Subject: Vacuum pump for our bench-top mass spectrometers

We build bench-top mass spectrometers with small load locks. We need a turbomolecular vacuum pump with its drive electronics built on, 2,000 a year, at no more than €3,000 each.

It should pump about 400 L/s of nitrogen at the inlet flange and reach 1e-7 mbar after a bake with the flange at 70 °C. Oil must not reach the chamber. The backing pump is a small diaphragm pump that may hold only 15 mbar. The gas load is up to 30 sccm of nitrogen, continuous, in rooms at 10 to 35 °C, with no cooling water.

The inlet is DN160 ISO-K to ISO 1609. The backing line is KF25, and a second KF25 connection takes gas from the load lock. Dry nitrogen arrives at a G1/8 thread, to keep sample vapour off the motor. The pump stands upright on four M8 screws, evenly spaced on a 124 mm circle, driven from below. There is room for 200 x 200 mm in plan and 220 mm in height, without hoses and cable. One person lifts it into place, so 8 kg is the limit. We supply 24 V DC, 200 W at most, and fit our own 15-way D-sub plug to your lead.

The user must be able to let air in by hand, without tools. A 10 L chamber should take at least a minute to fill.

Benches get knocked while the pump runs, and that must not wreck it. Our technicians will replace wearing parts on a workbench with hand tools, within half an hour. You have one balancing machine, so no pump should come back to it after that.

We know you as a precision turning and milling shop. Any press tool or mould must pay for itself within two years.

The designer's answer:

**What the brief asks of the rotor**

1. *Inlet area and speed.* Nitrogen strikes an opening at 11.8 L/s per cm². If a third of it is captured, 400 L/s needs about 100 cm². Blades from a 56 mm hub to a 126 mm tip sweep π/4 x (12.6² - 5.6²) = 100 cm². At 60,000 rpm the tips run at 396 m/s, close to the speed of the molecules. At 45,000 rpm they would run at 297 m/s and need more rows, in a height that is limited.

2. *Blades alone cannot meet 15 mbar.* The mean free path is 0.067 mm at 1 mbar. Above about 0.1 mbar it is shorter than the 0.8 mm blade gap, and the blades lose their grip. A second pump in the backing line would solve that, but costs money and room. So one shaft carries three kinds of stage:
   - Seven blade rows. The top row has 14 blades, 10 mm high and steep, for speed; the lowest four have 26 each, 3 mm high and flat, for compression.
   - Four drag stages. Two plates, 9 mm thick, have six spiral grooves on each face and stand between three 116 mm discs. Gas goes inward above each plate and outward below.
   - A regenerative stage. Sixty teeth under the lowest disc drive gas round a channel 9 mm wide, between lands of 9.5 mm. The load-lock port enters this channel a third of the way along.

3. *Rotor alloy.* A plain 116 mm disc with a small bore sees about 0.83ρv² = 0.83 x 2,810 x 364² = 310 MPa. That is over the yield of 6061 (275 MPa) and under that of 7075 (500 MPa), so both rotors are 7075. This sum leaves out the shrink fit, the balance-screw holes, heat and repeated starts; these, and the bladed rotor's stress, have to be worked out before release. Both rotors are shrunk on a 17-4PH shaft and meet in 30 mm necks, which grow little at speed and keep their grip.

**Holding the shaft without oil near the chamber**

4. *Upper end.* A ball bearing here would put lubricant beside the inlet. Fully active magnetic bearings avoid it, but their sensors and amplifiers do not suit €3,000. Two stacks of six repelling SmCo rings need no power or oil. Radial stiffness is estimated at 150 N/mm. The inner stack sits 0.15 mm high, and axial stiffness is twice the radial, so the rotor is pushed down with 2 x 150 x 0.15 = 45 N.

5. *Lower end.* A hybrid 608 ball bearing takes that thrust on the backing side. A felt wick wipes a tapered nut below it, and rotation drives the oil up the widening cone. The nut centres on the ground journal, so the balance survives a bearing change.

6. *Knocks.* The bearing sits in a holder on rubber, which meets metal after 0.1 mm endwise or 0.15 mm sideways. At the top the shaft meets a dry backup bearing after 0.15 mm. The magnets have 0.5 mm round them and the blade tips 1 mm.

**Stators round a one-piece rotor**

7. *Split stators.* Each rotor is cut in one piece, so the stators between its rows or discs come in halves that slide in from the side. Milling vanes from solid would take machine time on 24,000 halves a year. Two progressive dies form them from 0.61 mm 5052 strip, which serves the price. The upper three levels share one shape. At the topmost the hub is slimmer, so 5.7 mm stays open round it; some compression is given up to save a third die.

8. *One springy joint.* Eight spacer rings nest on each other and clamp the rims. A 2 mm rubber cord, squeezed to 1.5 mm under the spider, takes up the stack's tolerances and presses with an estimated 1 kN.

**Casing, air inlet and drive**

9. *Casing.* Body and envelope are 6061. Stainless steel has nearly three times the density, and these two pieces are about half of the mass. The 3 mm main seal is squeezed to 2.3 mm, and the four M5 case screws stay outside it. Slots 4 mm wide and 12 mm deep under the body leave cooling fins.

10. *Letting air in.* A hand knob lifts an O-ring off a 0.8 mm orifice. Its 0.5 mm² passes about 0.1 L/s, into the space below the blades. Purge gas enters between bearing and motor.

11. *Drive.* The board sits in a cast housing that fills a bay under the body, so it adds no height. It covers the fourth mounting point, so a 12 mm stainless pillar passes through it to carry that M8. At 160 W the supply is 6.7 A, shared by three cores each way.

**Making**

- Body, envelope: turned and milled; the body's purge way is gun-drilled.
- Bladed rotor: turned, then five-axis milled. The lowest rows leave 4.1 mm between blades, so a 4 mm ball cutter passes.
- Drag rotor: turned and milled. Drag stators and channel plate: milled, the plate after turning.
- Shaft, taper nut: turned, broached, aged, ground.
- Spacers, magnet post, nuts, carrier, keeper, holder, retainer, oil cup, port adaptors, pillar: turned. Spider: turned, then windows milled.
- Drive housing: die-cast A380 with draft, then milled and drilled.
- Drive board: FR4, reflow-soldered.
- Knob, cable clamp: moulded. Felts, wick, gasket: die-cut.
- Bought: motor stator and magnet, bearings, ring magnets, feedthrough, seals, circlips, shim, spring pin, thermal pad, plug, cap, cable, screws and washers.

**Assembly**

1. Shrink the motor stator into the body; fit feedthrough and channel plate.
2. Shrink both rotors on the shaft, the rotors at no more than 160 °C and the shaft from liquid nitrogen. Add carrier and motor magnet; balance with the taper nut on.
3. Lower the rotor in. From below fit shim, bearing module, taper nut and retainer. Shims in 0.05 mm steps set the lowest disc's gap to 0.35 mm under preload.
4. Build up stator halves and spacers; lay the rubber cord on top.
5. Shrink the spider into the envelope, screw in the magnet post, lower the envelope and screw it down.
6. Fit oil cup, ports, knob, plug and earth screw, then the drive.
7. Set the preload, leak test, run in.

**Check against the brief**

The model does not yet have the wider blades and surrounding parts that are called for below; it still has 126 mm tips.

- 400 L/s: missed, by estimate. The rotor face gives 100 x 11.8 / 3 = 393 L/s and the spider's arms cover 8% of it, which leaves about 360 L/s, to be tested. Before release the blades must sweep 111 cm², for 111 x 11.8 / 3 x 0.92 = 402 L/s; as the third is a guess, that needs a test too. It takes 131.5 mm tips, so the spacers, now of 128 mm bore, the spider and the casing must widen as well, and the larger rotor's stress has to be worked out first.
- 1e-7 mbar: to be tested; estimate 6e-8. Rubber seals set a limit here.
- 15 mbar backing: to be tested. The estimate of 20 mbar is for the lowest disc 0.25 mm above its plate. At the 0.35 mm that knocks call for, the lands leak up to (0.35 / 0.25)³ = 2.7 times as much, so the pump holds less and the estimate has to be worked out again.
- 70 °C bake: to be tested; the motor's shrink fit is sized for 80 °C.
- No oil in the chamber: to be tested; all of it lies on the backing side.
- 30 sccm without water, in rooms at 10 to 35 °C: to be tested.
- Interfaces (ISO-K, two KF25, G1/8, M8 on 124 mm): met.
- Room: met, 180 x 180 x 195 mm in 200 x 200 x 220 mm.
- Mass: met, 6.8 kg of 8 kg.
- Supply: met, 160 W of 200 W; the lead's open end takes your plug.
- Vapour kept off the motor: to be tested; the purge gas enters just below it and flows up past it. Nothing in its 3 mm way meters the flow, so a throttle must be added, sized to what the backing pump can carry.
- Filling 10 L: met, at least 100 s where 60 s is asked, by a knob turned by hand.
- Knocks: to be tested. If only the top swings, the lowest disc's rim dips 0.08 mm; with 0.1 mm of end play that uses 0.18 of its 0.35 mm gap. If both ends swing to opposite stops while the rotor drops, it needs 0.26 mm: a gap of 0.25 mm would let it touch, and 0.35 mm leaves 0.09 mm. The channel plate is cut lower to give this gap, as a thicker shim would narrow the 0.4 mm above the disc to 0.3 mm.
- Service: half an hour is to be tested. Oil cup, retainer and taper nut unscrew from below. A 3 mm key down through the magnet post holds the shaft, so the inlet must be open. To change the backup bearing, drive and envelope must come off; that has to be timed too.
- No rebalancing: to be tested; the nut's pilot serves it.
- €3,000: not costed; parts and machine hours have to be priced before release. The passive magnets, pressed stators and shared stator shape serve it.
- Tooling payback: not costed; the two progressive dies, the casting die and the moulds have to be set against two years' saving over machining.

design.py (build123d, millimetres) builds the pieces and their assembly, and ends with product, the parts list, where each made piece names the folder of its shop programs. Its other words: bodies: what moves as one, the first standing still; joins: how the copies of a body hold; joints: a tree, each at 0 in the pose drawn; after: joints that move first; stops: copies that meet at the end of a range; cables: drawn only; order: each copy with the way it comes from, and how far; show: about six seconds of the product at work; comes_out: pulls right out; along: threaded on before the wire is fixed; yearly: how many are made in a year; spec: the ratings, loads, sizes and flows of such a product; harnesses: wires and cables with their ends, holds and runs, cut to length; fills: oil, gas, sand, potting or vacuum in a vessel, not drawn; tolerances: datums, sizes and fits that matter, by piece. Part 1 of 2:

FILE: design.py
"""Compound turbomolecular pump, about 360 L/s by estimate: seven blade rows, four drag stages and a regenerative stage.
The rotor turns clockwise, seen from the inlet. Turned outlines are (diameter, height[, chamfer])."""
from math import asin, cos, degrees, radians, sin, tan

from build123d import *


# Casing
HEIGHT, SEAM, DECK = 195, 61.5, 71  # inlet face, joint of envelope and body, top of the spigot
CASE_D, FLATS, WAIST_D, EDGE = 159.5, 145, 144.6, 0.4
SHOULDER, WAIST_LOW, WAIST_HIGH, FLARE_D = -74, -60, -23, 157  # from the inlet face
ISO_D, ISO_T, ISO_RECESS_D, ISO_RECESS = 180, 12, 153, 4.5  # ISO 1609 DN160 ISO-K
CLAW_IN, CLAW_OUT, CLAW_DEPTH = 165, 175, 2  # ISO 1609 claw groove
RIM_GROOVE_R, RIM_GROOVE_DEPTH, RIM_GROOVE_Z = 2.5, 2, -5.4
LIP_D, LIP = 130, 8
BORE, SLIP, SPIDER_SEAT_D = 136, 0.1, 135
CASE_SEAL_D, CASE_SEAL_Z, CASE_SEAL_W = 131.4, 64.5, 4
BOLT_R, BOLT_SEAT, BOLT_SLOT, KEY_SLOT = 74.5, 45, 10.5, 20
BOLT_HOLE, BOLT_TAP, EARTH_TAP, TOWER_TAP = 5.5, 15, 8, 7
MOUNT_R, MOUNT_DEPTH = 62, 12  # three M8 in the body and one in the pillar
PILLAR_D, PILLAR_HEAD_D, PILLAR_HEAD, PILLAR_PLAY = 12, 14, 3.5, 0.5
PILLAR_STUD, PILLAR_NECK_D, PILLAR_NECK = 15, 6.4, 2.5
BAY_Z, BAY_Y, BOSS_D, BAY_FILLET = 39, -7, 56, 10  # the room under the body that the drive fills
FIN_SLOT, FIN_DEPTH, FIN_PITCH, CROSS_FINS_Y, REAR_FINS_X = 4, 12, 7, 17, 11
FRONT_HOLE_D, FRONT_HOLE_DEPTH, FRONT_HOLE_Z = 4.5, 4, 49
EARTH_Y, EARTH_Z = -12, 48.5

# Ports
PORT_Y, PORT_Z, PORT_OUT, PORT_TUBE_D = 15, 35, 15, 27
KF_D, KF_RIM, KF_TAPER, KF_RECESS_D, KF_RECESS = 40, 3, 15, 26.2, 2.5  # ISO 2861 KF25
PORT_THREAD, PORT_IN, PORT_NECK_D, PORT_NECK, PORT_BORE = (22, 1.5), 12, 20, 3, 16
PORT_SEAL_D, PORT_LEAD_IN, PORT_TAP, PORT_DEPTH = 23, 0.5, 15, 35
SPANNER_D, SPANNER_DEPTH, PORT_SPANNER_Z = 3.5, 2.5, 4
G18, G18_CORE = (9.73, 0.907), 8.8  # ISO 228 G1/8
VENT_ANGLE, VENT_Z, VENT_FACE, VENT_SPOT_D = -45, -88.7, 78.9, 22
VENT_DEPTH, VENT_TAP, ORIFICE_D = 9.4, 7.5, 0.8
KNOB_D, KNOB_H, KNOB_BAND, KNOB_RIBS, KNOB_DISH_D, KNOB_HOLE_D = 21, 8, 1.6, 40, 14.5, 2.4
KNOB_THREAD, KNOB_STEM, KNOB_HOLLOW, KNOB_CROSS_D, KNOB_CROSS_Z = 5.5, VENT_DEPTH - 1.55, 2.5, 1.5, -6.2
KNOB_TIP_D, KNOB_BEAD_D = 3.8, 4.2  # the bead keeps the seal on the tip
PURGE_ANGLE, PURGE_Z, PURGE_FACE, TAB_W, TAB_Z = -120, 42.2, 79.2, 17.5, 33.5
TAB_R, PURGE_DEPTH, PURGE_TAP, PURGE_D = 65, 10, 8, 3

# Lower bearing, oil cartridge and motor
CUP_THREAD, CUP_SEAT, CUP_SEAL_D, CUP_Z = (45, 1.5), 10.5, 42, 0.5
CUP_H, CUP_FLOOR, CUP_BORE, CUP_SPANNER_R = 16.5, 4.5, 34, 15
CORD_GROOVE, CUP_GROOVE_D, CUP_GROOVE_Z = 2.7, 39, 12.5  # groove width for a cord of 2
RETAINER_THREAD, RETAINER_SEAT, RETAINER_H, RETAINER_BORE, PIN_D, PIN_R = (40, 1), 25, 7, 29, 2.5, 17
MODULE_BORE, MODULE_TOP, DAMPER, DAMPER_D = 36, 39, 1.6, 31  # DAMPER: a cord of 2 as squeezed
END_PLAY, SIDE_PLAY = 0.1, 0.15  # the holder moves so far on its dampers, then meets metal before any disc does
HOLDER_Z, HOLDER_H, REBATE = RETAINER_SEAT + END_PLAY, MODULE_TOP - RETAINER_SEAT - 2 * END_PLAY, DAMPER - END_PLAY
HOLDER_LIP, PULLER_THREAD, DRAIN_D, DRAIN_R = 2.7, (20, 1), 1.8, 13.4  # a puller screws into the lip to draw the module
BEARING_ID, BEARING_OD, BEARING_W, BEARING_Z = 8, 22, 7, HOLDER_Z + HOLDER_LIP  # size 608
SHIM_D, SHIM = 12, 0.5  # chosen in steps of 0.05 to give REGEN_GAP under preload
CLIP_T, CLIP_SLOT = 1, 1.1
CLIP_Z = HOLDER_LIP + BEARING_W + CLIP_T - CLIP_SLOT  # the groove's upper flank holds the circlip on the bearing
BEARING_CLIP, BACKUP_CLIP = (23, 2.5, 4.2, 5.1, 2), (15.7, 2, 3.7, 4.2, 1.7)  # DIN 472, 22 and 15: groove, back, lugs, gap, eyes
WEB_BORE, GALLERY_D, GALLERY_Z = 14, 36, 40.5
MOTOR_D, MOTOR_BORE, MOTOR_Z, MOTOR_H, MAGNET_D, MAGNET_BORE, MAGNET_H = 44, 21.5, 45, 24, 20, 12, 20
MOTOR_SEAT = MOTOR_D - 0.06  # still 0.03 tight at 80 C
FEED_R, FEED_THREAD, FEED_Z, FEED_SPOT_D = 43, (10, 1), BAY_Z + 0.3, 21
LEAD_SLOT, LEAD_WELL_D, LEAD_FLOOR, LEAD_Z = 14, 26, 47, 58
FEED_BOTTOM, FEED_TOP = -7, 11  # the feedthrough's pins, from its seat
FEED_PINS = [(-2.8, 1), (0, 1), (2.8, 1), (-1.4, -2), (1.4, -2)]  # three phases and the motor's thermistor

# Drag and regenerative stages
PLATE_D, PLATE_Z, PLATE_T, PLATE_BORE = 127, 64, 8.9, 60
REGEN_GAP, DRAG_GAP, DISC_D, DISC_T, DISCS, DRAG_HUB_D, DISC_FILLET = 0.35, 0.4, 116, 3.5, 3, 42, 2  # a knock can use 0.26 of REGEN_GAP
HEEL_D, HEEL_FILLET = 52, 2.3  # this boss under the lowest disc offsets the pull of its teeth, and keeps it flat within 0.02
DRAG_T, DRAG_EYE_D = 9, 52
DRAG_PITCH, DRAG_Z = DISC_T + DRAG_T + 2 * DRAG_GAP, PLATE_Z + PLATE_T + REGEN_GAP
DRAG_STATOR_Z = [DRAG_Z + DISC_T + DRAG_GAP + k * DRAG_PITCH for k in range(DISCS - 1)]
SPIRALS, SPIRAL_IN, SPIRAL_OUT, SPIRAL_TURN, SPIRAL_W, SPIRAL_DEPTH = 6, 21, 58, 140, 10, 3
DOWEL, DOWEL_D, DOWEL_L, DOWEL_DEPTH, DOWEL_HOLE = (0, 56), 3, 10, 6, 3.6  # ISO 8752 spring pin, up to 3.5 where it is free
TEETH, TOOTH_R, TOOTH_W, TOOTH_H, TOOTH_GAP = 60, 44, 3.2, 3, 3.2  # lands of 9.5 seal the channel on both sides
CHANNEL_W, CHANNEL_DEPTH, CHANNEL_START, CHANNEL_TURN, INLET_TURN, PASSAGE_D = 9, 7, 125, 322, 15, 8

# Blade stack, from the bottom up
ROTOR_Z, TIP_D, BLADE_GAP = 108, 126, 0.8
# hub diameter, height, blades, angle at root and tip, thickness, room for the stator below
LOW_ROW, MID_ROW, TOP_ROW = (84, 3, 26, 29, 18, 0.8, 4.6), (66, 5, 22, 40, 22, 1, 7), (56, 10, 14, 50, 28, 1.2, 7)
ROWS = [LOW_ROW] * 4 + [MID_ROW] * 2 + [TOP_ROW]
ROW_Z = [sum(a[1] + b[6] for a, b in zip(ROWS[:k], ROWS[1:])) for k in range(len(ROWS))]
ROTOR_H = ROW_Z[-1] + TOP_ROW[1]
BELL_D, BELL_H, BELL_FILLET, WELL_D, WELL_Z, MOUTH_D, MOUTH_Z = 62, 18, 6.35, 21, 19, 37, 25
DRAG_FIT_D, DRAG_SHRINK, FIT_D, SHRINK = 17, 0.065, 16, 0.045  # rotors at 160 C at most and the shaft from liquid nitrogen have 0.02 of play
NECK_D, NECK_Z = 30, 4  # the rotors meet in slim necks, which hardly grow at speed and keep their grip on the shaft
TRIM_HOLES, TRIM_TAP, TRIM_LOW_R, TRIM_HIGH_R = 12, 6, 16, 23.5  # M3 holes for balance screws, in two planes
SHEET, VANE_BEND_R, VANE_SLOT, SPOKE, VANE_TIP_R, INNER_RIM = 0.61, 0.61, 0.6, 1.2, 62.5, 2.5
LOW_STATOR, HIGH_STATOR = (85.4, 48, 22), (67.4, 36, 32)  # eye diameter, vane pitches in a circle, vane angle
STACK_D, STACK_BORE = BORE - SLIP, 128
NEST_D, NEST, NEST_GAP = 133, 1.5, 0.3  # each spacer's skirt gathers the stator halves and centres on the ring below
STATOR_Z = [ROTOR_Z + z + row[1] + BLADE_GAP for z, row in zip(ROW_Z, ROWS[:-1])]
INTERSTAGE_Z, VENT_GROOVE_D, VENT_GROOVE_W, VENT_HOLE_D = DRAG_STATOR_Z[-1] + DRAG_T, 133, 4, 3
VENT_LEVEL = HEIGHT + VENT_Z - INTERSTAGE_Z
ELASTIC_D, ELASTIC_T, ELASTIC_LIP = 130.8, 1.5, 1  # a cord of 2, so squeezed, clamps the rim of every stator with about 1 kN

# Spider and magnet bearing
SPIDER_T, ARM_W, ARM_FILLET = 10, 6.5, 8
SPIDER_Z = HEIGHT - LIP - SPIDER_T
SPIDER_HUB_D, GUIDE_D, GUIDE_H, SPIDER_THREAD_Z, SPIDER_LEDGE = 34, 26, 9.5, 2, 7
PILOT_D, PILOT_PLAY, LOCK_THREAD = 14.5, 0.02, (14, 1)  # the pilot centres the post, the thread only sets its height
POST_THREAD, POST_BORE, POST_FLANGE = (16, 1), 9, 9
NUT_D, NUT_H, SLOT_W, SLOT_DEPTH = 23, 3, 1.6, 1
# Up each stack the poles alternate, like faces together; inner and outer rings of one level point the same way: 150 N/mm
RINGS, RING_H, OUTER_RING, INNER_RING, PRELOAD = 6, 3, (24, 32), (16.02, 23), 0.15
# The carrier grows no more than its magnets, at speed or hot: it keeps them all but free of tension, and grips each with over 500 N
CARRIER_D, CARRIER_FOOT_D, CARRIER_FIT_D, RING_SEAT = MOUTH_D - 1, WELL_D - 1, 12, OUTER_RING[1] - 0.08
CARRIER_Z, CARRIER_FLOOR, CARRIER_BORE, RING_Z, KEEPER_H = ROTOR_Z + WELL_Z + 0.5, 8, 28, 18, 3
KEEPER_Z = RING_Z + RINGS * RING_H
BACKUP_ID, BACKUP_OD, BACKUP_W, BACKUP_PLAY, BACKUP_Z, BACKUP_CLEAR_D = 6, 15, 5, 0.15, 2.4, 12.5  # size 696
POST_Z = CARRIER_Z + RING_Z + PRELOAD - POST_FLANGE
POST_H, POST_NUT_Z, PILOT_TOP = HEIGHT - LIP + 1 - POST_Z, POST_FLANGE + RINGS * RING_H, SPIDER_Z + SPIDER_THREAD_Z - 2 - POST_Z

# Shaft, from the top of its collar, and taper nut
SHAFT_Z = DRAG_Z - TOOTH_H
COLLAR_D, COLLAR_Z = 20, MOTOR_Z + (MOTOR_H + MAGNET_H) / 2 - SHAFT_Z
NUT_PILOT_D, NUT_PILOT = BEARING_ID + 0.01, 3.5  # the nut centres on the end of the journal, so the balance outlasts a bearing change
JOURNAL_Z, JOURNAL_TOP = BEARING_Z - NUT_PILOT + 0.5 - SHAFT_Z, BEARING_Z + BEARING_W + SHIM - SHAFT_Z
SHAFT_THREAD, SHAFT_END, SHAFT_NECK_D, SHAFT_RELIEF = (5, 0.8), JOURNAL_Z - 10, 3.9, 2
SHAFT_TOP, CENTRES = POST_Z + BACKUP_Z + BACKUP_W + 4.5 - SHAFT_Z, (2.5, 4.4)
SEATS = [(BEARING_ID, JOURNAL_Z, JOURNAL_TOP), (MAGNET_BORE - 0.02, JOURNAL_TOP, COLLAR_Z),  # ground: diameter, from, to
         (DRAG_FIT_D + DRAG_SHRINK, 0, ROTOR_Z + NECK_Z - 0.5 - SHAFT_Z), (FIT_D + SHRINK, ROTOR_Z + NECK_Z - 0.5 - SHAFT_Z, CARRIER_Z - SHAFT_Z),
         (CARRIER_FIT_D + 0.03, CARRIER_Z - SHAFT_Z, CARRIER_Z + CARRIER_FLOOR - SHAFT_Z),
         (BACKUP_ID - 2 * BACKUP_PLAY, CARRIER_Z + CARRIER_FLOOR - SHAFT_Z, SHAFT_TOP)]
SHAFT_KEY, NUT_KEY, SOCKET_DEPTH = 3, 5, 4.5  # hexagon sockets
TAPER_H, TAPER_TIP_D, TAPER_TOP_D, TAPER_TAP = 21, 8.5, 12, 14
FELT_D, FELT_T, FELT_BORE, WICK_T, WICK_EYE_D, WICK_FINGER = CUP_BORE + 0.4, 5, 18, 2, 8.8, 3.5

# Drive
RIM_Z, NOTCH, SKIRT_Z, SUMP_Z, SUMP_X, SUMP_Y, SKIRT_ROUND = 37.5, 5, 8, 0.5, 28, -35, 2.5
DRIVE_PLAY, DRAFT, CORE_DRAFT, WALL, FLOOR_Z, RIBBED_WALL = 1, 1, 2, 2.5, 12, 5.5
FLUTE_TOP, FLUTE_W, FLUTE_DEPTH, FLUTE_PITCH, FLUTE_FIRST, FLUTE_STEP, FLUTES = 35.5, 4.1, 3.3, 9, 27.5, 6, 7
FOOT_D, GUARDS = 17, [(13.5, 4, 3.5), (21.5, 3.2, 0.5)]  # ribs before the cable clamp: x, width, underside
DRIVE_FINS, DRIVE_FIN_Y, DRIVE_FIN_PITCH, DRIVE_FIN_R, DRIVE_FIN_Z = 6, -13.5, 8.5, 66, 1
TOWERS, TOWER_D, TOWER_SEAT = [(-56, -15), (56, -15)], 11, BAY_Z - 4
PILLAR, SLEEVE_D = (0, -MOUNT_R), 15.6  # the pillar passes through the foot, and its head holds the drive's front
PANEL_Y, PANEL_W, SERVICE_D, SERVICE_Z = -21.5, 18, 13, 26
BOARD_Z, BOARD_T, BOARD_SCREWS, SCREW_BOSS_D = 17, 1.6, [(-56.5, -34.5), (-13.3, -58), (41, -19)], 7.5
PAD_AT, PAD_SIZE, MOTOR_SOCKET, PADS_X = (-37, -42), (16, 24), (-41, -15.3), 17
GASKET_T, PAD_T = 2.4, 3  # before they are squeezed
CABLE_D, CABLE_Z = 7.6, 6
CLAMP = Pos(0.3, -45.6, 0) * Rot(0, 0, 20)  # its x runs along the cable, into the drive
CLAMP_L, CLAMP_W, CLAMP_WALL, CLAMP_GRIP, SADDLE_D = 26, 13, 1.6, 4, CABLE_D - 0.4
EAR_X, EAR_Y, EAR_D, EAR_T, JAW_BITE = 9, 9.8, 6.6, 2.5, 0.8
PINOUT = [("+24V", "red"), ("GND", "brown"), ("START", "green"), ("STANDBY", "yellow"), ("SERIAL", "grey"),  # 15-way D-sub
          ("+24V", "red"), ("FAIL", "blue"), ("0V", "black"), ("ANALOGUE", "violet"), ("SCREEN", "orange"),
          ("+24V", "red"), ("-", None), ("0V", "black"), ("0V", "black"), ("NORMAL", "white")]

TAP_DRILL, RUN_OUT, M3, M8 = {3: 2.5, 5: 4.2, 8: 6.8}, 3, (3, 0.5), (8, 1.25)
UP, OVER = (Align.CENTER, Align.CENTER, Align.MIN), Rot(180, 0, 0)


def polar(r, angle):
    return r * cos(radians(angle)), r * sin(radians(angle))


def radial(r, angle, z, aside=0):
    """A place on the casing whose z points outward and whose y points up."""
    return Rot(0, 0, angle) * Location(Plane.YZ.offset(r)) * Pos(aside, z)


VENT = radial(VENT_FACE, VENT_ANGLE, VENT_Z)
PURGE = radial(PURGE_FACE, PURGE_ANGLE, PURGE_Z)
BACKING, BOOSTER = radial(FLATS / 2, 180, PORT_Z, -PORT_Y), radial(FLATS / 2, 0, PORT_Z, PORT_Y)
EARTH, FRONT_HOLE = radial(FLATS / 2, 180, EARTH_Z, -EARTH_Y), radial(FLATS / 2, -90, FRONT_HOLE_Z)
SERVICE = radial(FLATS / 2 - FLUTE_DEPTH, 0, FLUTE_TOP, PANEL_Y) * Rot(DRAFT, 0, 0) * Pos(0, SERVICE_Z - FLUTE_TOP)
BOLTS = [polar(BOLT_R, a) for a in range(45, 360, 90)]
MOUNTS = [polar(MOUNT_R, a) for a in (0, 90, 180)]
PASSAGES = [polar(TOOTH_R, a) for a in (CHANNEL_START - CHANNEL_TURN, 180 - CHANNEL_START + CHANNEL_TURN)]
TRIM_LOW = [Pos(*polar(TRIM_LOW_R, (k + 0.5) * 360 / TRIM_HOLES), -TOOTH_H) * OVER for k in range(TRIM_HOLES)]
TRIM_HIGH = [Pos(*polar(TRIM_HIGH_R, (k + 0.5) * 360 / TRIM_HOLES), ROTOR_H) for k in range(TRIM_HOLES)]
EARS = [tuple((CLAMP * Pos(EAR_X, y)).position)[:2] for y in (-EAR_Y, EAR_Y)]
SCREW_BOSSES = [(*xy, BOARD_Z) for xy in BOARD_SCREWS] + [(*xy, BOARD_Z - 1) for xy in EARS]


def section(*points):
    """Half the section of a turned piece."""
    with BuildSketch(Plane.XZ) as half:
        Polygon(*[(d / 2, z) for d, z, *_ in points], align=None)
        for d, z, size in (p for p in points if len(p) == 3):
            chamfer(half.vertices().sort_by_distance((d / 2, z))[0], size)
    return half.sketch


def drilled(d, depth, thread=None, tapped=0, point=140):
    """A blind hole down from z = 0, with its thread at the major diameter."""
    mouth = [(d, -tapped), (thread, -tapped), (thread, 0)] if thread else [(d, 0)]
    with BuildPart() as hole:
        revolve(section((0, 0), (0, -depth - d / 2 * tan(radians(90 - point / 2))), (d, -depth), *mouth), Axis.Z)
    return hole.part


def tapped(size, depth, point=140):
    return drilled(TAP_DRILL[size], depth + RUN_OUT, size, depth, point)


def make_ring(bore, outside, height, edge=0):
    with BuildPart() as ring:
        Cylinder(outside / 2, height, align=UP)
        Hole(bore / 2)
        if edge:
            chamfer(ring.edges().filter_by(GeomType.CIRCLE), edge)
    return ring.part


def tab_plan(play=0):
    with BuildSketch() as plan:
        with PolarLocations(TAB_R - play, 1, PURGE_ANGLE):
            Rectangle(20, TAB_W + 2 * play, align=(Align.MIN, Align.CENTER))
    return plan.sketch


def make_envelope():
    foot, seat = SEAM - HEIGHT, -LIP - SPIDER_T
    with BuildPart() as envelope:
        revolve(section((BORE + 2, foot), (CASE_D, foot, EDGE), (CASE_D, SHOULDER), (WAIST_D, WAIST_LOW), (WAIST_D, WAIST_HIGH),
                        (FLARE_D, -ISO_T), (ISO_D, -ISO_T, EDGE), (ISO_D, 0, EDGE), (ISO_RECESS_D, 0), (ISO_RECESS_D, -ISO_RECESS),
                        (LIP_D, -ISO_RECESS), (LIP_D, -LIP), (SPIDER_SEAT_D, -LIP), (SPIDER_SEAT_D, seat + 2), (BORE, seat + 0.5),
                        (BORE, foot + 2.5)), Axis.Z)
        with Locations((0, 0, RIM_GROOVE_Z)):
            Torus(ISO_D / 2 - RIM_GROOVE_DEPTH + RIM_GROOVE_R, RIM_GROOVE_R, mode=Mode.SUBTRACT)
        add(Pos(0, 0, -ISO_T) * make_ring(CLAW_IN, CLAW_OUT, CLAW_DEPTH), mode=Mode.SUBTRACT)
        with BuildSketch(Plane.XY.offset(foot)):
            Circle(CASE_D)
            Rectangle(FLATS, FLATS, mode=Mode.SUBTRACT)
        extrude(amount=WAIST_LOW - foot, mode=Mode.SUBTRACT)
        add([Pos(*xy, foot) * OVER * tapped(5, BOLT_TAP) for xy in BOLTS], mode=Mode.SUBTRACT)
        with Locations(VENT):
            Cylinder(VENT_SPOT_D / 2, 2, align=UP, mode=Mode.SUBTRACT)
        add(VENT * drilled(G18_CORE, VENT_DEPTH, G18[0], VENT_TAP, point=180), mode=Mode.SUBTRACT)
        add(VENT * drilled(ORIFICE_D, VENT_DEPTH + 3), mode=Mode.SUBTRACT)
    return envelope.part


def fin_slots():
    """The middle lines of the cooling slots under the body."""
    rows, out = [CROSS_FINS_Y + k * FIN_PITCH for k in range(4)], FLATS / 2 + FIN_SLOT
    return ([((s * out, y), (s * BOSS_D / 2, y)) for y in rows[:2] for s in (-1, 1)] + [((-out, y), (out, y)) for y in rows[2:]]
            + [((s * x, out), (s * x, rows[-1])) for x in range(REAR_FINS_X, REAR_FINS_X + 4 * FIN_PITCH, FIN_PITCH) for s in (-1, 1)])


def bay_plan():
    with BuildSketch() as bay:
        with Locations((0, BAY_Y)):
            Rectangle(2 * CASE_D, CASE_D, align=(Align.CENTER, Align.MAX))
        Circle(BOSS_D / 2, mode=Mode.SUBTRACT)
        fillet(bay.vertices().sort_by_distance((0, 0))[:2], BAY_FILLET)
    return bay.sketch


def channel_plan():
    """The regenerative channel, with its inlet from the rim of the lowest disc."""
    with BuildSketch() as channel:
        for r, turn in (TOOTH_R, CHANNEL_TURN), (DISC_D / 2, INLET_TURN):
            with BuildLine(mode=Mode.PRIVATE) as middle:
                CenterArc((0, 0), r, CHANNEL_START - turn, turn)
            SlotArc(middle.wire(), CHANNEL_W)
        with PolarLocations((TOOTH_R + DISC_D / 2) / 2, 1, CHANNEL_START):
            SlotCenterToCenter(DISC_D / 2 - TOOTH_R - 1, CHANNEL_W + 0.5)
    return channel.sketch


def body_blank():
    cup, retainer, seal_top = CUP_THREAD[0], RETAINER_THREAD[0], RETAINER_SEAT - RETAINER_H
    with BuildPart() as body:
        revolve(section((cup, 0), (CASE_D, 0), (CASE_D, SEAM), (STACK_D, SEAM), (STACK_D, CASE_SEAL_Z), (CASE_SEAL_D, CASE_SEAL_Z),
                        (CASE_SEAL_D, CASE_SEAL_Z + CASE_SEAL_W), (STACK_D, CASE_SEAL_Z + CASE_SEAL_W), (STACK_D, DECK, EDGE),
                        (PLATE_D + SLIP, DECK, EDGE), (PLATE_D + SLIP, PLATE_Z), (MOTOR_SEAT, PLATE_Z, EDGE), (MOTOR_SEAT, MOTOR_Z),
                        (GALLERY_D, MOTOR_Z), (GALLERY_D, GALLERY_Z),
                        (WEB_BORE, GALLERY_Z), (WEB_BORE, MODULE_TOP), (MODULE_BORE, MODULE_TOP), (MODULE_BORE, RETAINER_SEAT, EDGE),
                        (retainer + 0.4, RETAINER_SEAT), (retainer + 0.4, RETAINER_SEAT - 2), (retainer, RETAINER_SEAT - 2),
                        (retainer, seal_top), (CUP_SEAL_D, seal_top), (CUP_SEAL_D, CUP_SEAT + 1.5), (CUP_SEAL_D + 0.9, CUP_SEAT),
                        (cup + 0.4, CUP_SEAT), (cup + 0.4, CUP_SEAT - 3), (cup, CUP_SEAT - 3)), Axis.Z)
    return body.part


def make_body():
    with BuildPart() as body:
        add(body_blank())
        Box(FLATS, FLATS, DECK, align=UP, mode=Mode.INTERSECT)
        with Locations(PURGE):
            Box(TAB_W + 4, 2 * SEAM, 2, align=UP, mode=Mode.SUBTRACT)
        chamfer(body.faces().filter_by(Plane.XY).filter_by_position(Axis.Z, SEAM, SEAM)[0].outer_wire().edges(), EDGE)
        extrude(bay_plan(), TAB_Z, mode=Mode.SUBTRACT)
        extrude(bay_plan() - tab_plan(), BAY_Z, mode=Mode.SUBTRACT)
        for width, depth, count in (BOLT_SLOT, BOLT_SEAT, 4), (KEY_SLOT, BAY_Z, 2):  # room for the screw heads and their key
            with BuildSketch():
                with PolarLocations(BOLT_R + 10, count, 45, 90 * count):
                    SlotCenterToCenter(20, width)
            extrude(amount=depth, mode=Mode.SUBTRACT)
        with BuildSketch():
            for a, b in fin_slots():
                SlotCenterPoint((Vector(a) + b) / 2, b, FIN_SLOT)
        extrude(amount=FIN_DEPTH, mode=Mode.SUBTRACT)
        with BuildSketch(Plane.XY.offset(PLATE_Z)):  # the way of the motor's leads, and room to solder them
            SlotCenterPoint((0, -FEED_R / 2), (0, -FEED_R), LEAD_SLOT)
            with Locations((0, -FEED_R)):
                Circle(LEAD_WELL_D / 2)
        extrude(amount=LEAD_FLOOR - PLATE_Z, mode=Mode.SUBTRACT)
        with Locations((0, -FEED_R)):
            Hole(FEED_THREAD[0] / 2)
            Cylinder(FEED_SPOT_D / 2, FEED_Z, align=UP, mode=Mode.SUBTRACT)
        with Locations(*BOLTS):
            Hole(BOLT_HOLE / 2)
        for hole in [*[port * drilled(20.5, PORT_DEPTH, PORT_THREAD[0], PORT_TAP) for port in (BACKING, BOOSTER)],
                     *[port * drilled(PORT_SEAL_D, PORT_NECK, point=180) for port in (BACKING, BOOSTER)],
                     *[port * Pos(0, 0, 1) * drilled(PORT_SEAL_D + 2 * PORT_LEAD_IN, 1, point=90) for port in (BACKING, BOOSTER)],
                     *[Pos(*xy, PLATE_Z) * drilled(PASSAGE_D, PLATE_Z - PORT_Z) for xy in PASSAGES],
                     Pos(*DOWEL, PLATE_Z) * drilled(DOWEL_D, DOWEL_DEPTH + 1), Pos(*PILLAR, BAY_Z) * OVER * tapped(8, PILLAR_STUD + 2),
                     *[Pos(*xy) * OVER * tapped(8, MOUNT_DEPTH) for xy in MOUNTS],
                     *[Pos(*xy, BAY_Z) * OVER * tapped(3, TOWER_TAP, 118) for xy in TOWERS],
                     PURGE * drilled(G18_CORE, PURGE_DEPTH, G18[0], PURGE_TAP, 118), PURGE * drilled(PURGE_D, PURGE_FACE - WEB_BORE),
                     EARTH * tapped(5, EARTH_TAP), FRONT_HOLE * drilled(FRONT_HOLE_D, FRONT_HOLE_DEPTH, point=118)]:
            add(hole, mode=Mode.SUBTRACT)
    return body.part


def plate_blank():
    """The channel plate as turned, from its running face. It stands in the body, and its rim carries the stack."""
    ledge, top = DECK + NEST_GAP - PLATE_Z - PLATE_T, REGEN_GAP + DISC_T + DRAG_GAP
    with BuildPart() as plate:
        revolve(section((PLATE_BORE, -PLATE_T), (PLATE_D, -PLATE_T, 0.6), (PLATE_D, ledge), (STACK_D, ledge), (STACK_D, top - NEST, EDGE),
                        (NEST_D, top - NEST), (NEST_D, top), (STACK_BORE, top), (STACK_BORE, 0), (PLATE_BORE, 0)), Axis.Z)
    return plate.part


def make_channel_plate():
    with BuildPart() as plate:
        add(plate_blank())
        with BuildSketch():  # the stripper, which only the teeth pass
            Circle(TOOTH_R + TOOTH_W / 2 + DRAG_GAP)
            Circle(TOOTH_R - TOOTH_W / 2 - DRAG_GAP, mode=Mode.SUBTRACT)
        extrude(amount=-TOOTH_H, mode=Mode.SUBTRACT)
        extrude(channel_plan(), -CHANNEL_DEPTH, mode=Mode.SUBTRACT)
        with Locations(*PASSAGES):
            Hole(PASSAGE_D / 2)
        add(Pos(*DOWEL, -PLATE_T) * OVER * drilled(DOWEL_HOLE, DOWEL_L - DOWEL_DEPTH + 1, point=118), mode=Mode.SUBTRACT)
    return plate.part


def make_mount_pillar():
    neck, top, floor = BAY_Z + PILLAR_NECK, BAY_Z + PILLAR_STUD, MOUNT_DEPTH + RUN_OUT + SOCKET_DEPTH + 1
    with BuildPart() as pillar:
        revolve(section((0, 0), (PILLAR_HEAD_D, 0, EDGE), (PILLAR_HEAD_D, PILLAR_HEAD), (PILLAR_D, PILLAR_HEAD), (PILLAR_D, BAY_Z),
                        (PILLAR_NECK_D, BAY_Z), (PILLAR_NECK_D, neck), (8, neck), (8, top, 0.9), (0, top)), Axis.Z)
        add([OVER * tapped(8, MOUNT_DEPTH), OVER * drilled(NUT_KEY + 0.1, floor + 1.5)], mode=Mode.SUBTRACT)
        with BuildSketch():
            RegularPolygon(NUT_KEY / 2, 6, major_radius=False)
        extrude(amount=floor, mode=Mode.SUBTRACT)
    return pillar.part


def make_port_adaptor():
    back = PORT_OUT - KF_RIM - (KF_D - PORT_TUBE_D) / 2 * tan(radians(KF_TAPER))
    with BuildPart() as adaptor:
        revolve(section((PORT_BORE, -PORT_IN), (PORT_THREAD[0], -PORT_IN, 1), (PORT_THREAD[0], -PORT_NECK), (PORT_NECK_D, -PORT_NECK),
                        (PORT_NECK_D, 0), (PORT_TUBE_D, 0), (PORT_TUBE_D, back), (KF_D, PORT_OUT - KF_RIM), (KF_D, PORT_OUT, 0.2),
                        (KF_RECESS_D, PORT_OUT), (KF_RECESS_D, PORT_OUT - KF_RECESS), (23, PORT_OUT - KF_RECESS), (PORT_BORE, 6)), Axis.Z)
        add([radial(PORT_TUBE_D / 2, a, PORT_SPANNER_Z) * drilled(SPANNER_D, SPANNER_DEPTH, point=118) for a in (0, 180)], mode=Mode.SUBTRACT)
    return adaptor.part


def rotor_blank():
    """The rotor as turned, with a full disc for each row."""
    outside = []
    for z, (hub, height, *_), above in zip(ROW_Z, ROWS, ROWS[1:] + [TOP_ROW]):
        outside += [(hub, z), (TIP_D, z), (TIP_D, z + height), (above[0], z + height)]
    with BuildPart() as blank:
        revolve(section((BELL_D, 0, EDGE), *outside[1:-1], (MOUTH_D, ROTOR_H, EDGE), (MOUTH_D, MOUTH_Z),
                        (WELL_D, MOUTH_Z, EDGE), (WELL_D, WELL_Z), (FIT_D, WELL_Z), (FIT_D, NECK_Z, EDGE), (NECK_D, NECK_Z),
                        (NECK_D, BELL_H), (BELL_D, BELL_H)), Axis.Z)
        fillet(blank.edges().filter_by_position(Axis.Z, BELL_H, BELL_H).filter_by(GeomType.CIRCLE), BELL_FILLET)
    return blank.part


def blade(hub, height, count, root_angle, tip_angle, thick, room):
    """One blade along x: it flattens and thins toward the tip, and its upper edge leads."""
    with BuildPart() as one:
        for r, angle, t in (hub / 2 - 1, root_angle, thick), (TIP_D / 2 + 0.2, tip_angle, 0.7 * thick):
            lean, land = height / 2 / tan(radians(angle)), t / 2 / sin(radians(angle))
            with BuildSketch(Plane.YZ.offset(r)):
                Polygon((lean - land, 0), (lean + land, 0), (land - lean, height), (-land - lean, height), align=None)
        loft(ruled=True)
        Cylinder(TIP_D / 2, 4 * height, rotation=(0, 0, 180), mode=Mode.INTERSECT)
    return one.part


def make_bladed_rotor():
    with BuildPart() as rotor:
        add(rotor_blank())
        add([Pos(0, 0, z) * make_ring(row[0], BORE, row[1]) for z, row in zip(ROW_Z, ROWS)], mode=Mode.SUBTRACT)
        blades = {row: blade(*row) for row in set(ROWS)}
        add([Pos(0, 0, z) * Rot(0, 0, k * 360 / row[2]) * blades[row] for z, row in zip(ROW_Z, ROWS) for k in range(row[2])])
        add([place * tapped(3, TRIM_TAP) for place in TRIM_HIGH], mode=Mode.SUBTRACT)
    return rotor.part


def make_drag_rotor():
    hub, inner, outer = (DISCS - 1) * DRAG_PITCH + DISC_T + DISC_FILLET + 1, 2 * TOOTH_R - TOOTH_W, 2 * TOOTH_R + TOOTH_W
    with BuildPart() as rotor:
        Cylinder(DRAG_HUB_D / 2, hub, align=UP)
        with Locations(*[(0, 0, k * DRAG_PITCH) for k in range(DISCS)]):
            Cylinder(DISC_D / 2, DISC_T, align=UP)
        fillet(rotor.edges().filter_by(GeomType.CIRCLE).group_by(SortBy.RADIUS)[0].sort_by(Axis.Z)[:-1], DISC_FILLET)
        Cylinder(NECK_D / 2, ROTOR_Z + NECK_Z - DRAG_Z, align=UP)
        with Locations(OVER):
            Cylinder(HEEL_D / 2, TOOTH_H, align=UP)
        fillet(rotor.edges().filter_by(GeomType.CIRCLE).group_by(Axis.Z)[1].sort_by(SortBy.RADIUS)[0], HEEL_FILLET)
        with Locations(Pos(0, 0, -TOOTH_H) * OVER):
            CounterSinkHole(DRAG_FIT_D / 2, DRAG_FIT_D / 2 + EDGE, counter_sink_angle=90)
        add([place * tapped(3, TRIM_TAP) for place in TRIM_LOW], mode=Mode.SUBTRACT)
        with BuildSketch():
            Circle(outer / 2)
            Circle(inner / 2, mode=Mode.SUBTRACT)
            with PolarLocations(TOOTH_R, TEETH, 180 / TEETH):
                Rectangle(2 * TOOTH_W, TOOTH_GAP, mode=Mode.SUBTRACT)
        extrude(amount=-TOOTH_H)
    return rotor.part


def shaft_blank(stock=0):
    """The shaft's turned shape, with stock on the diameters that are ground."""
    journal, seat = [d + stock for d, *_ in SEATS[:2]]
    *steps, tip = [(d + stock, z) for d, *ends in SEATS[2:] for z in ends]
    thread, relief = SHAFT_THREAD[0], JOURNAL_Z - SHAFT_RELIEF
    with BuildPart() as shaft:
        revolve(section((0, SHAFT_END), (thread, SHAFT_END, 0.6), (thread, relief), (SHAFT_NECK_D, relief), (SHAFT_NECK_D, JOURNAL_Z),
                        (journal, JOURNAL_Z, EDGE + stock / 2), (journal, JOURNAL_TOP), (seat, JOURNAL_TOP), (seat, COLLAR_Z),
                        (COLLAR_D, COLLAR_Z), (COLLAR_D, 0), *steps, (*tip, 0.25 + stock / 2), (0, SHAFT_TOP)), Axis.Z)
    return shaft.part


def make_shaft():
    with BuildPart() as shaft:
        add(shaft_blank())
        add(Pos(0, 0, SHAFT_TOP) * drilled(SHAFT_KEY + 0.1, SOCKET_DEPTH + 1), mode=Mode.SUBTRACT)
        for d, end in zip(CENTRES, (Pos(0, 0, SHAFT_END), Pos(0, 0, SHAFT_TOP) * OVER)):  # it is ground between these centres
            with Locations(end):
                Cone(d / 2, 0, d / 2 * tan(radians(60)), align=UP, mode=Mode.SUBTRACT)
        with BuildSketch(Plane.XY.offset(SHAFT_TOP)):
            RegularPolygon(SHAFT_KEY / 2, 6, major_radius=False)
        extrude(amount=-SOCKET_DEPTH, mode=Mode.SUBTRACT)
    return shaft.part


def make_taper_nut():
    thread, core, pilot = SHAFT_THREAD[0], NUT_KEY + 0.1, NUT_PILOT_D
    with BuildPart() as nut:
        revolve(section((core, 0), (TAPER_TIP_D, 0), (TAPER_TOP_D, TAPER_H), (pilot, TAPER_H), (pilot, TAPER_H - NUT_PILOT),
                        (thread, TAPER_H - NUT_PILOT), (thread, TAPER_H - TAPER_TAP), (core, TAPER_H - TAPER_TAP)), Axis.Z)
        with BuildSketch():
            RegularPolygon(NUT_KEY / 2, 6, major_radius=False)
        extrude(amount=SOCKET_DEPTH, mode=Mode.SUBTRACT)
    return nut.part


def vane_layout(eye, pitches):
    """The angles of the bend lines, and the flat corners of a window and of its vane, with the bend line on x."""
    pitch, root = radians(360 / pitches), eye / 2 + INNER_RIM

    def corners(inset):
        ends = root + inset, VANE_TIP_R + VANE_SLOT - inset
        return [(x, 0) for x in ends] + [(x, x * tan(pitch) - (SPOKE + inset) / cos(pitch)) for x in ends[::-1]]

    return [(k + 0.5) * 360 / pitches - 90 for k in range(pitches // 2 - 1)], corners(0), corners(VANE_SLOT)


def bend_allowance(angle):
    return radians(angle) * (VANE_BEND_R + 0.38 * SHEET)


def make_stator_half(eye, pitches, angle):
    lines, window, flat = vane_layout(eye, pitches)
    bend, allowance = Axis((0, 0, SHEET + VANE_BEND_R), (1, 0, 0)), bend_allowance(angle)
    with BuildPart() as vane:
        with BuildSketch(Plane.XZ):
            with Locations(flat[0]):
                Rectangle(flat[1][0] - flat[0][0], SHEET, align=Align.MIN)
        revolve(axis=bend, revolution_arc=angle)
        with BuildSketch(Pos(bend.position) * Rot(angle, 0, 0) * Pos(-bend.position)):
            Polygon(*[(x, max(y - allowance, 0)) for x, y in flat], align=None)
        extrude(amount=SHEET)
    with BuildPart() as half:
        with BuildSketch():
            Circle(NEST_D / 2)
            Circle(eye / 2, mode=Mode.SUBTRACT)
            split(bisect_by=Plane.YZ.offset(SLIP))
            with Locations(*[Rot(0, 0, a) for a in lines]):
                Polygon(*window, align=None, mode=Mode.SUBTRACT)
        extrude(amount=SHEET)
        add([Rot(0, 0, a) * vane.part for a in lines])
    return half.part


def make_low_stator_half():
    return make_stator_half(*LOW_STATOR)


def make_high_stator_half():
    return make_stator_half(*HIGH_STATOR)


def spiral():
    """One groove as seen from above: it winds inward with the rotor."""
    with BuildSketch() as groove:
        with BuildLine(mode=Mode.PRIVATE) as middle:
            ThreePointArc(polar(SPIRAL_IN, 0), polar((SPIRAL_IN + SPIRAL_OUT) / 2, SPIRAL_TURN / 2), polar(SPIRAL_OUT, SPIRAL_TURN))
        SlotArc(middle.wire(), SPIRAL_W)
    return groove.sketch


def make_drag_stator_half():
    groove = spiral()
    with BuildPart() as half:
        Cylinder(NEST_D / 2, DRAG_T)
        Hole(DRAG_EYE_D / 2)
        for face in Plane.XY, Plane.XY.rotated((180, 0, 0)):  # turned over, the same grooves pump outward
            with BuildSketch(face.offset(DRAG_T / 2)):
                with PolarLocations(0, SPIRALS):
                    add(groove)
            extrude(amount=-SPIRAL_DEPTH, mode=Mode.SUBTRACT)
        split(bisect_by=Plane.YZ.offset(0.02))
    return half.part


def stack_ring(height, stator, spigot_d=NEST_D, spigot=NEST):
    """A spacer, from the face that presses on the stator below."""
    skirt = NEST_GAP - NEST - stator
    with BuildPart() as ring:
        revolve(section((STACK_BORE, 0), (NEST_D + SLIP, 0), (NEST_D + SLIP, skirt, 0.5), (STACK_D, skirt), (STACK_D, height - spigot, EDGE),
                        (spigot_d, height - spigot), (spigot_d, height), (STACK_BORE, height)), Axis.Z)
    return ring.part


def make_drag_spacer():
    return stack_ring(DRAG_PITCH - DRAG_T, DRAG_T)


def make_low_spacer():
    return stack_ring(STATOR_Z[1] - STATOR_Z[0] - SHEET, SHEET)


def make_high_spacer():
    return stack_ring(STATOR_Z[-1] - STATOR_Z[-2] - SHEET, SHEET)


def make_interstage_spacer():
    with BuildPart() as spacer:
        add(stack_ring(STATOR_Z[0] - INTERSTAGE_Z, DRAG_T))
        add(Pos(0, 0, VENT_LEVEL - VENT_GROOVE_W / 2) * make_ring(VENT_GROOVE_D, BORE, VENT_GROOVE_W), mode=Mode.SUBTRACT)
        with Locations(Pos(0, 0, VENT_LEVEL) * Rot(90, 0, 0)):
            Hole(VENT_HOLE_D / 2)
    return spacer.part


def make_top_spacer():
    return stack_ring(SPIDER_Z - ELASTIC_T + ELASTIC_LIP - STATOR_Z[-1] - SHEET, SHEET, ELASTIC_D, ELASTIC_LIP)


def make_spider():
    rim, thread = SPIDER_SEAT_D + 0.1, LOCK_THREAD[0]
    with BuildPart() as spider:
        revolve(section((PILOT_D, -GUIDE_H, 0.3), (GUIDE_D, -GUIDE_H, EDGE), (GUIDE_D, 0), (rim, 0), (rim, SPIDER_T, 0.6), (NUT_D + 2, SPIDER_T),
                        (NUT_D + 2, SPIDER_LEDGE), (thread, SPIDER_LEDGE), (thread, SPIDER_THREAD_Z), (PILOT_D, SPIDER_THREAD_Z)), Axis.Z)
        with BuildSketch() as windows:
            Circle(STACK_BORE / 2 - 1)
            Circle(SPIDER_HUB_D / 2, mode=Mode.SUBTRACT)
            with PolarLocations(BORE / 4, 3):
                Rectangle(BORE / 2, ARM_W, mode=Mode.SUBTRACT)
            fillet(windows.vertices(), ARM_FILLET)
        extrude(amount=SPIDER_T, mode=Mode.SUBTRACT)
    return spider.part


def make_magnet_post():
    thread, lock, pilot, seat, back = POST_THREAD[0], LOCK_THREAD[0], PILOT_D - PILOT_PLAY, BACKUP_OD - 0.01, BACKUP_Z + BACKUP_W
    with BuildPart() as post:
        revolve(section((seat, 0, 0.3), (NUT_D, 0, 1.5), (NUT_D, POST_FLANGE), (thread, POST_FLANGE), (thread, POST_NUT_Z + NUT_H),
                        (pilot, POST_NUT_Z + NUT_H + 0.5), (pilot, PILOT_TOP - 0.5), (lock, PILOT_TOP), (lock, POST_H, 0.7), (POST_BORE, POST_H),
                        (POST_BORE, back + 0.5), (BACKUP_CLEAR_D, back + 0.5), (BACKUP_CLEAR_D, back), (seat, back)), Axis.Z)
        with Locations((0, 0, BACKUP_Z - CLIP_SLOT)):
            Cylinder(BACKUP_CLIP[0] / 2, CLIP_SLOT, align=UP, mode=Mode.SUBTRACT)
        with Locations((0, 0, POST_H)):
            Box(SLOT_W, NUT_D, 2 * SLOT_DEPTH, mode=Mode.SUBTRACT)
    return post.part


def make_ring_nut(thread=POST_THREAD):
    with BuildPart() as nut:
        add(make_ring(thread[0], NUT_D, NUT_H))
        with Locations((0, 0, NUT_H)):
            Box(SLOT_W, 2 * NUT_D, 2 * SLOT_DEPTH, mode=Mode.SUBTRACT)
    return nut.part


def make_lock_nut():
    return make_ring_nut(LOCK_THREAD)


def make_magnet_carrier():
    under, top = MOUTH_Z - WELL_Z, KEEPER_Z + KEEPER_H
    with BuildPart() as carrier:
        revolve(section((CARRIER_FIT_D, 0, EDGE), (CARRIER_FOOT_D, 0, EDGE), (CARRIER_FOOT_D, under), (CARRIER_D, under, EDGE), (CARRIER_D, top),
                        (RING_SEAT, top, EDGE), (RING_SEAT, RING_Z), (CARRIER_BORE, RING_Z), (CARRIER_BORE, CARRIER_FLOOR),
                        (CARRIER_FIT_D, CARRIER_FLOOR)), Axis.Z)
    return carrier.part


def make_keeper_ring():
    """Shuts the outer magnets in, and leads the post past them."""
    bore, outside = OUTER_RING
    with BuildPart() as keeper:
        revolve(section((bore, 0), (outside, 0, 0.3), (outside, KEEPER_H), (bore, KEEPER_H, 1.5)), Axis.Z)
    return keeper.part


def make_bearing_holder():
    outside, root, seat, puller = MODULE_BORE - 2 * SIDE_PLAY, MODULE_BORE - 2 * DAMPER, BEARING_OD - 0.01, PULLER_THREAD[0]
    low, high, top = (HOLDER_H - CORD_GROOVE) / 2, (HOLDER_H + CORD_GROOVE) / 2, HOLDER_H - REBATE
    with BuildPart() as holder:
        revolve(section((puller, 0), (DAMPER_D, 0), (DAMPER_D, REBATE), (outside, REBATE), (outside, low), (root, low), (root, high),
                        (outside, high), (outside, top), (DAMPER_D, top), (DAMPER_D, HOLDER_H), (RETAINER_BORE, HOLDER_H),
                        (RETAINER_BORE, top), (seat, top, EDGE), (seat, HOLDER_LIP), (puller, HOLDER_LIP)), Axis.Z)
        with Locations((0, 0, CLIP_Z)):
            Cylinder(BEARING_CLIP[0] / 2, CLIP_SLOT, align=UP, mode=Mode.SUBTRACT)
        with PolarLocations(DRAIN_R, 3, 60):  # oil drains
            Hole(DRAIN_D / 2)
    return holder.part


def make_retainer_ring():
    thread = RETAINER_THREAD[0]
    with BuildPart() as ring:
        revolve(section((RETAINER_BORE, 0), (thread, 0), (thread, RETAINER_H, 0.7), (RETAINER_BORE, RETAINER_H)), Axis.Z)
        add([Pos(0, y) * OVER * drilled(PIN_D, SPANNER_DEPTH, point=118) for y in (-PIN_R, PIN_R)], mode=Mode.SUBTRACT)
    return ring.part


def make_oil_cup():
    thread, seat, nose, root, high = CUP_THREAD[0], CUP_SEAT - CUP_Z, CUP_SEAL_D - SLIP, CUP_GROOVE_D, CUP_GROOVE_Z + CORD_GROOVE
    with BuildPart() as cup:
        revolve(section((0, 0), (thread, 0, 1), (thread, seat, EDGE), (nose, seat), (nose, CUP_GROOVE_Z), (root, CUP_GROOVE_Z), (root, high),
                        (nose, high), (nose, CUP_H, EDGE), (CUP_BORE, CUP_H, EDGE), (CUP_BORE, CUP_FLOOR), (0, CUP_FLOOR)), Axis.Z)
        add([Pos(0, y) * OVER * drilled(PIN_D, SPANNER_DEPTH, point=118) for y in (-CUP_SPANNER_R, CUP_SPANNER_R)], mode=Mode.SUBTRACT)
    return cup.part


def make_oil_felt():
    return make_ring(FELT_BORE, FELT_D, FELT_T)


def make_wick():
    with BuildPart() as wick:
        with BuildSketch() as plan:
            Circle(FELT_D / 2)
            Circle(FELT_BORE / 2, mode=Mode.SUBTRACT)
            with PolarLocations(WICK_EYE_D / 2, 2):  # fingers that wipe the taper nut
                Rectangle(FELT_BORE / 2, WICK_FINGER, align=(Align.MIN, Align.CENTER))
            fillet(plan.face().inner_wires()[0].vertices(), 0.8)
        extrude(amount=WICK_T)
    return wick.part


def knob_moulding():
    tip, floor = 0.25 - VENT_DEPTH, KNOB_CROSS_Z - 0.8
    with BuildPart() as knob:
        revolve(section((0, tip), (KNOB_BEAD_D, tip), (KNOB_BEAD_D, tip + 0.25), (KNOB_TIP_D, tip + 0.55), (KNOB_TIP_D, -KNOB_STEM),
                        (7.6, -KNOB_STEM), (7.8, -KNOB_THREAD), (G18[0], -KNOB_THREAD, 0.5), (G18[0], 0),
                        (G18[0] + 0.3, KNOB_HOLLOW), (16, KNOB_HOLLOW), (16.3, 0), (KNOB_D, 0), (KNOB_D - 0.3, KNOB_H, 0.7),
                        (KNOB_DISH_D, KNOB_H, 0.3), (KNOB_DISH_D - 0.5, KNOB_H - 3), (5.4, KNOB_H - 3), (5, KNOB_H - 2),
                        (KNOB_HOLE_D, KNOB_H - 2), (KNOB_HOLE_D - 0.3, floor), (0, floor)), Axis.Z)
        with Locations((0, 0, KNOB_BAND)), PolarLocations(KNOB_D / 2 + 0.1, KNOB_RIBS):  # grip
            Cone(0.5, 0.65, KNOB_H, align=UP, mode=Mode.SUBTRACT)
    return knob.part


def make_vent_knob():
    with BuildPart() as knob:
        add(knob_moulding())
        with Locations(Pos(0, 0, KNOB_CROSS_Z) * Rot(90, 0, 0)):
            Hole(KNOB_CROSS_D / 2)
    return knob.part


def drive_plan(outer=0, inner=0, corner=3):
    """The drive's outline at its rim, set in from the ribbed side and from the side toward the body."""
    with BuildSketch() as plan:
        Circle(CASE_D / 2 - outer)
        Rectangle(FLATS - 2 * outer, FLATS - 2 * outer, mode=Mode.INTERSECT)
        fillet(plan.vertices(), 5)
        split(bisect_by=Plane.XZ.offset(DRIVE_PLAY + inner - BAY_Y))
        Circle(BOSS_D / 2 + DRIVE_PLAY + inner, mode=Mode.SUBTRACT)
        fillet(plan.vertices().sort_by_distance((0, 0))[:2], BAY_FILLET - DRIVE_PLAY - inner)
        fillet(plan.vertices().group_by(Axis.Y)[-1].sort_by_distance((0, 0))[-2:], corner)
    return plan.sketch


def sump_plan(outline, inner=0):
    """The deep corner of the drive."""
    with BuildSketch() as plan:
        add(outline)
        with Locations((SUMP_X + inner, SUMP_Y - inner)):
            RectangleRounded(FLATS, FLATS, 6 - inner, align=(Align.MIN, Align.MAX), mode=Mode.INTERSECT)
        fillet([plan.vertices().sort_by(Axis((0, 0, 0), way))[-1] for way in ((-1, -1, 0), (1, 1, 0))], 3.6)
    return plan.sketch


def drafted(plan, start, end, angle=DRAFT):
    """A plan drawn from one height to another, narrowing as it goes."""
    with BuildPart() as prism:
        extrude(Pos(0, 0, start) * plan, abs(end - start), dir=(0, 0, end - start))
        walls = prism.faces().filter_by(Plane.XY, reverse=True)
        draft(walls, Plane.XY.offset(start), angle if end > start else -angle)
    return prism.part


def housing_room():
    """The inside of the drive housing, and the notch for the purge port."""
    with BuildPart() as room:
        add(drafted(drive_plan(RIBBED_WALL, WALL, 2), RIM_Z, FLOOR_Z + WALL, CORE_DRAFT))
        fillet(room.edges().group_by(Axis.Z)[0], 1)
        add(drafted(sump_plan(Face(Wire.make_circle(CASE_D / 2 - RIBBED_WALL - 1)), WALL + 0.5), FLOOR_Z + WALL + 1, SUMP_Z + WALL, CORE_DRAFT))
        add(drafted(tab_plan(0.6), RIM_Z, RIM_Z - NOTCH))
    return room.part


def flute(width, top=FLUTE_TOP):
    """A groove between two ribs; x points out of the wall."""
    with BuildSketch() as plan:
        RectangleRounded(2 * FLUTE_DEPTH, width, 0.8)
    return drafted(offset(plan.sketch, top * tan(radians(DRAFT)), mode=Mode.PRIVATE), 0, top)

def housing_casting():
    def boss(d, height, angle=DRAFT):
        return Solid.make_cone(d / 2 + height * tan(radians(angle)), d / 2, height)

    with BuildSketch() as recess:
        Circle(CASE_D / 2 - RIBBED_WALL - 1)
        Rectangle(FLATS - 2 * RIBBED_WALL - 2, FLATS - 2 * RIBBED_WALL - 2, mode=Mode.INTERSECT)
    with BuildSketch() as fins:
        for k in range(DRIVE_FINS):
            y = DRIVE_FIN_Y - k * DRIVE_FIN_PITCH
            left, right = -(DRIVE_FIN_R ** 2 - y ** 2) ** 0.5, -32 if k == 0 else -28
            SlotCenterPoint(((left + right) / 2, y), (right, y), WALL)
    with BuildSketch() as window:
        with Locations(CLAMP * Pos(CLAMP_L - CLAMP_WALL, 0)):
            RectangleRounded(17, CLAMP_W - 2 * CLAMP_WALL, 2, align=(Align.MAX, Align.CENTER))
    with BuildSketch() as jaw:  # this presses the cable into the clamp's saddle
        with Locations(CLAMP * Pos(CLAMP_GRIP / 2, 0)):
            RectangleRounded(CLAMP_GRIP - 1, SADDLE_D - 0.6, 0.8)
    with BuildSketch() as webs:  # these tie the towers to the walls
        with Locations(*[(x, y + 4) for x, y in TOWERS]):
            Rectangle(TOWER_D, 4.4)
    with BuildPart() as sump:
        add(drafted(sump_plan(drive_plan()), RIM_Z, SUMP_Z))
        fillet(sump.edges().group_by(Axis.Z)[0], SKIRT_ROUND)
    with BuildPart() as foot:
        add(Pos(*PILLAR, FLUTE_TOP) * OVER * boss(FOOT_D, FLUTE_TOP - SUMP_Z))
        fillet(foot.edges().group_by(Axis.Z)[0], 0.9)
    groove, short, panel = flute(FLUTE_W), flute(FLUTE_W, FLUTE_TOP - NOTCH), flute(PANEL_W)
    with BuildPart() as housing:
        add(drafted(drive_plan(), RIM_Z, SKIRT_Z))
        fillet(housing.edges().group_by(Axis.Z)[0], SKIRT_ROUND - 0.2)
        add(drafted(recess.sketch, SKIRT_Z - 1, FLOOR_Z), mode=Mode.SUBTRACT)
        add(sump.part)
        add(drafted(jaw.sketch, FLOOR_Z, CABLE_Z + SADDLE_D / 2 - JAW_BITE))
        add([drafted(fin, FLOOR_Z, DRIVE_FIN_Z) for fin in fins.faces()])
        for x, width, low in GUARDS:
            with BuildSketch(mode=Mode.PRIVATE) as guard:
                SlotCenterPoint((x, -MOUNT_R - 1), (x, 4 - FLATS / 2), width)
            add(drafted(guard.sketch, FLOOR_Z, low))
        add([Rot(0, 0, s * (FLUTE_FIRST + k * FLUTE_STEP) - 90) * Pos(CASE_D / 2, 0) * (short if s < 0 and k < 2 else groove)
             for k in range(FLUTES) for s in (-1, 1)]
            + [Rot(0, 0, -90) * Pos(FLATS / 2, (k - FLUTES // 2) * FLUTE_PITCH) * groove for k in range(FLUTES)]
            + [Pos(s * FLATS / 2, PANEL_Y) * panel for s in (-1, 1)], mode=Mode.SUBTRACT)
        add(foot.part)
        add(housing_room(), mode=Mode.SUBTRACT)
        add([Pos(*xy, FLOOR_Z + 1) * boss(TOWER_D, BAY_Z - FLOOR_Z - 1, CORE_DRAFT) for xy in TOWERS]
            + [Pos(x, y, FLOOR_Z + 1) * boss(SCREW_BOSS_D, z - FLOOR_Z - 1, CORE_DRAFT) for x, y, z in SCREW_BOSSES]
            + [Pos(*PILLAR, FLOOR_Z + 1) * boss(SLEEVE_D, RIM_Z - FLOOR_Z - 1, CORE_DRAFT)])
        add(Pos(*PILLAR) * boss(PILLAR_D - 1.5, RIM_Z), mode=Mode.SUBTRACT)
        add([drafted(web, FLOOR_Z + 1, RIM_Z, CORE_DRAFT) for web in webs.faces()])
        add([Pos(*xy) * boss(5.2, TOWER_SEAT - 0.5) for xy in TOWERS] + [drafted(window.sketch, FLOOR_Z, FLOOR_Z + WALL)], mode=Mode.SUBTRACT)
    return housing.part
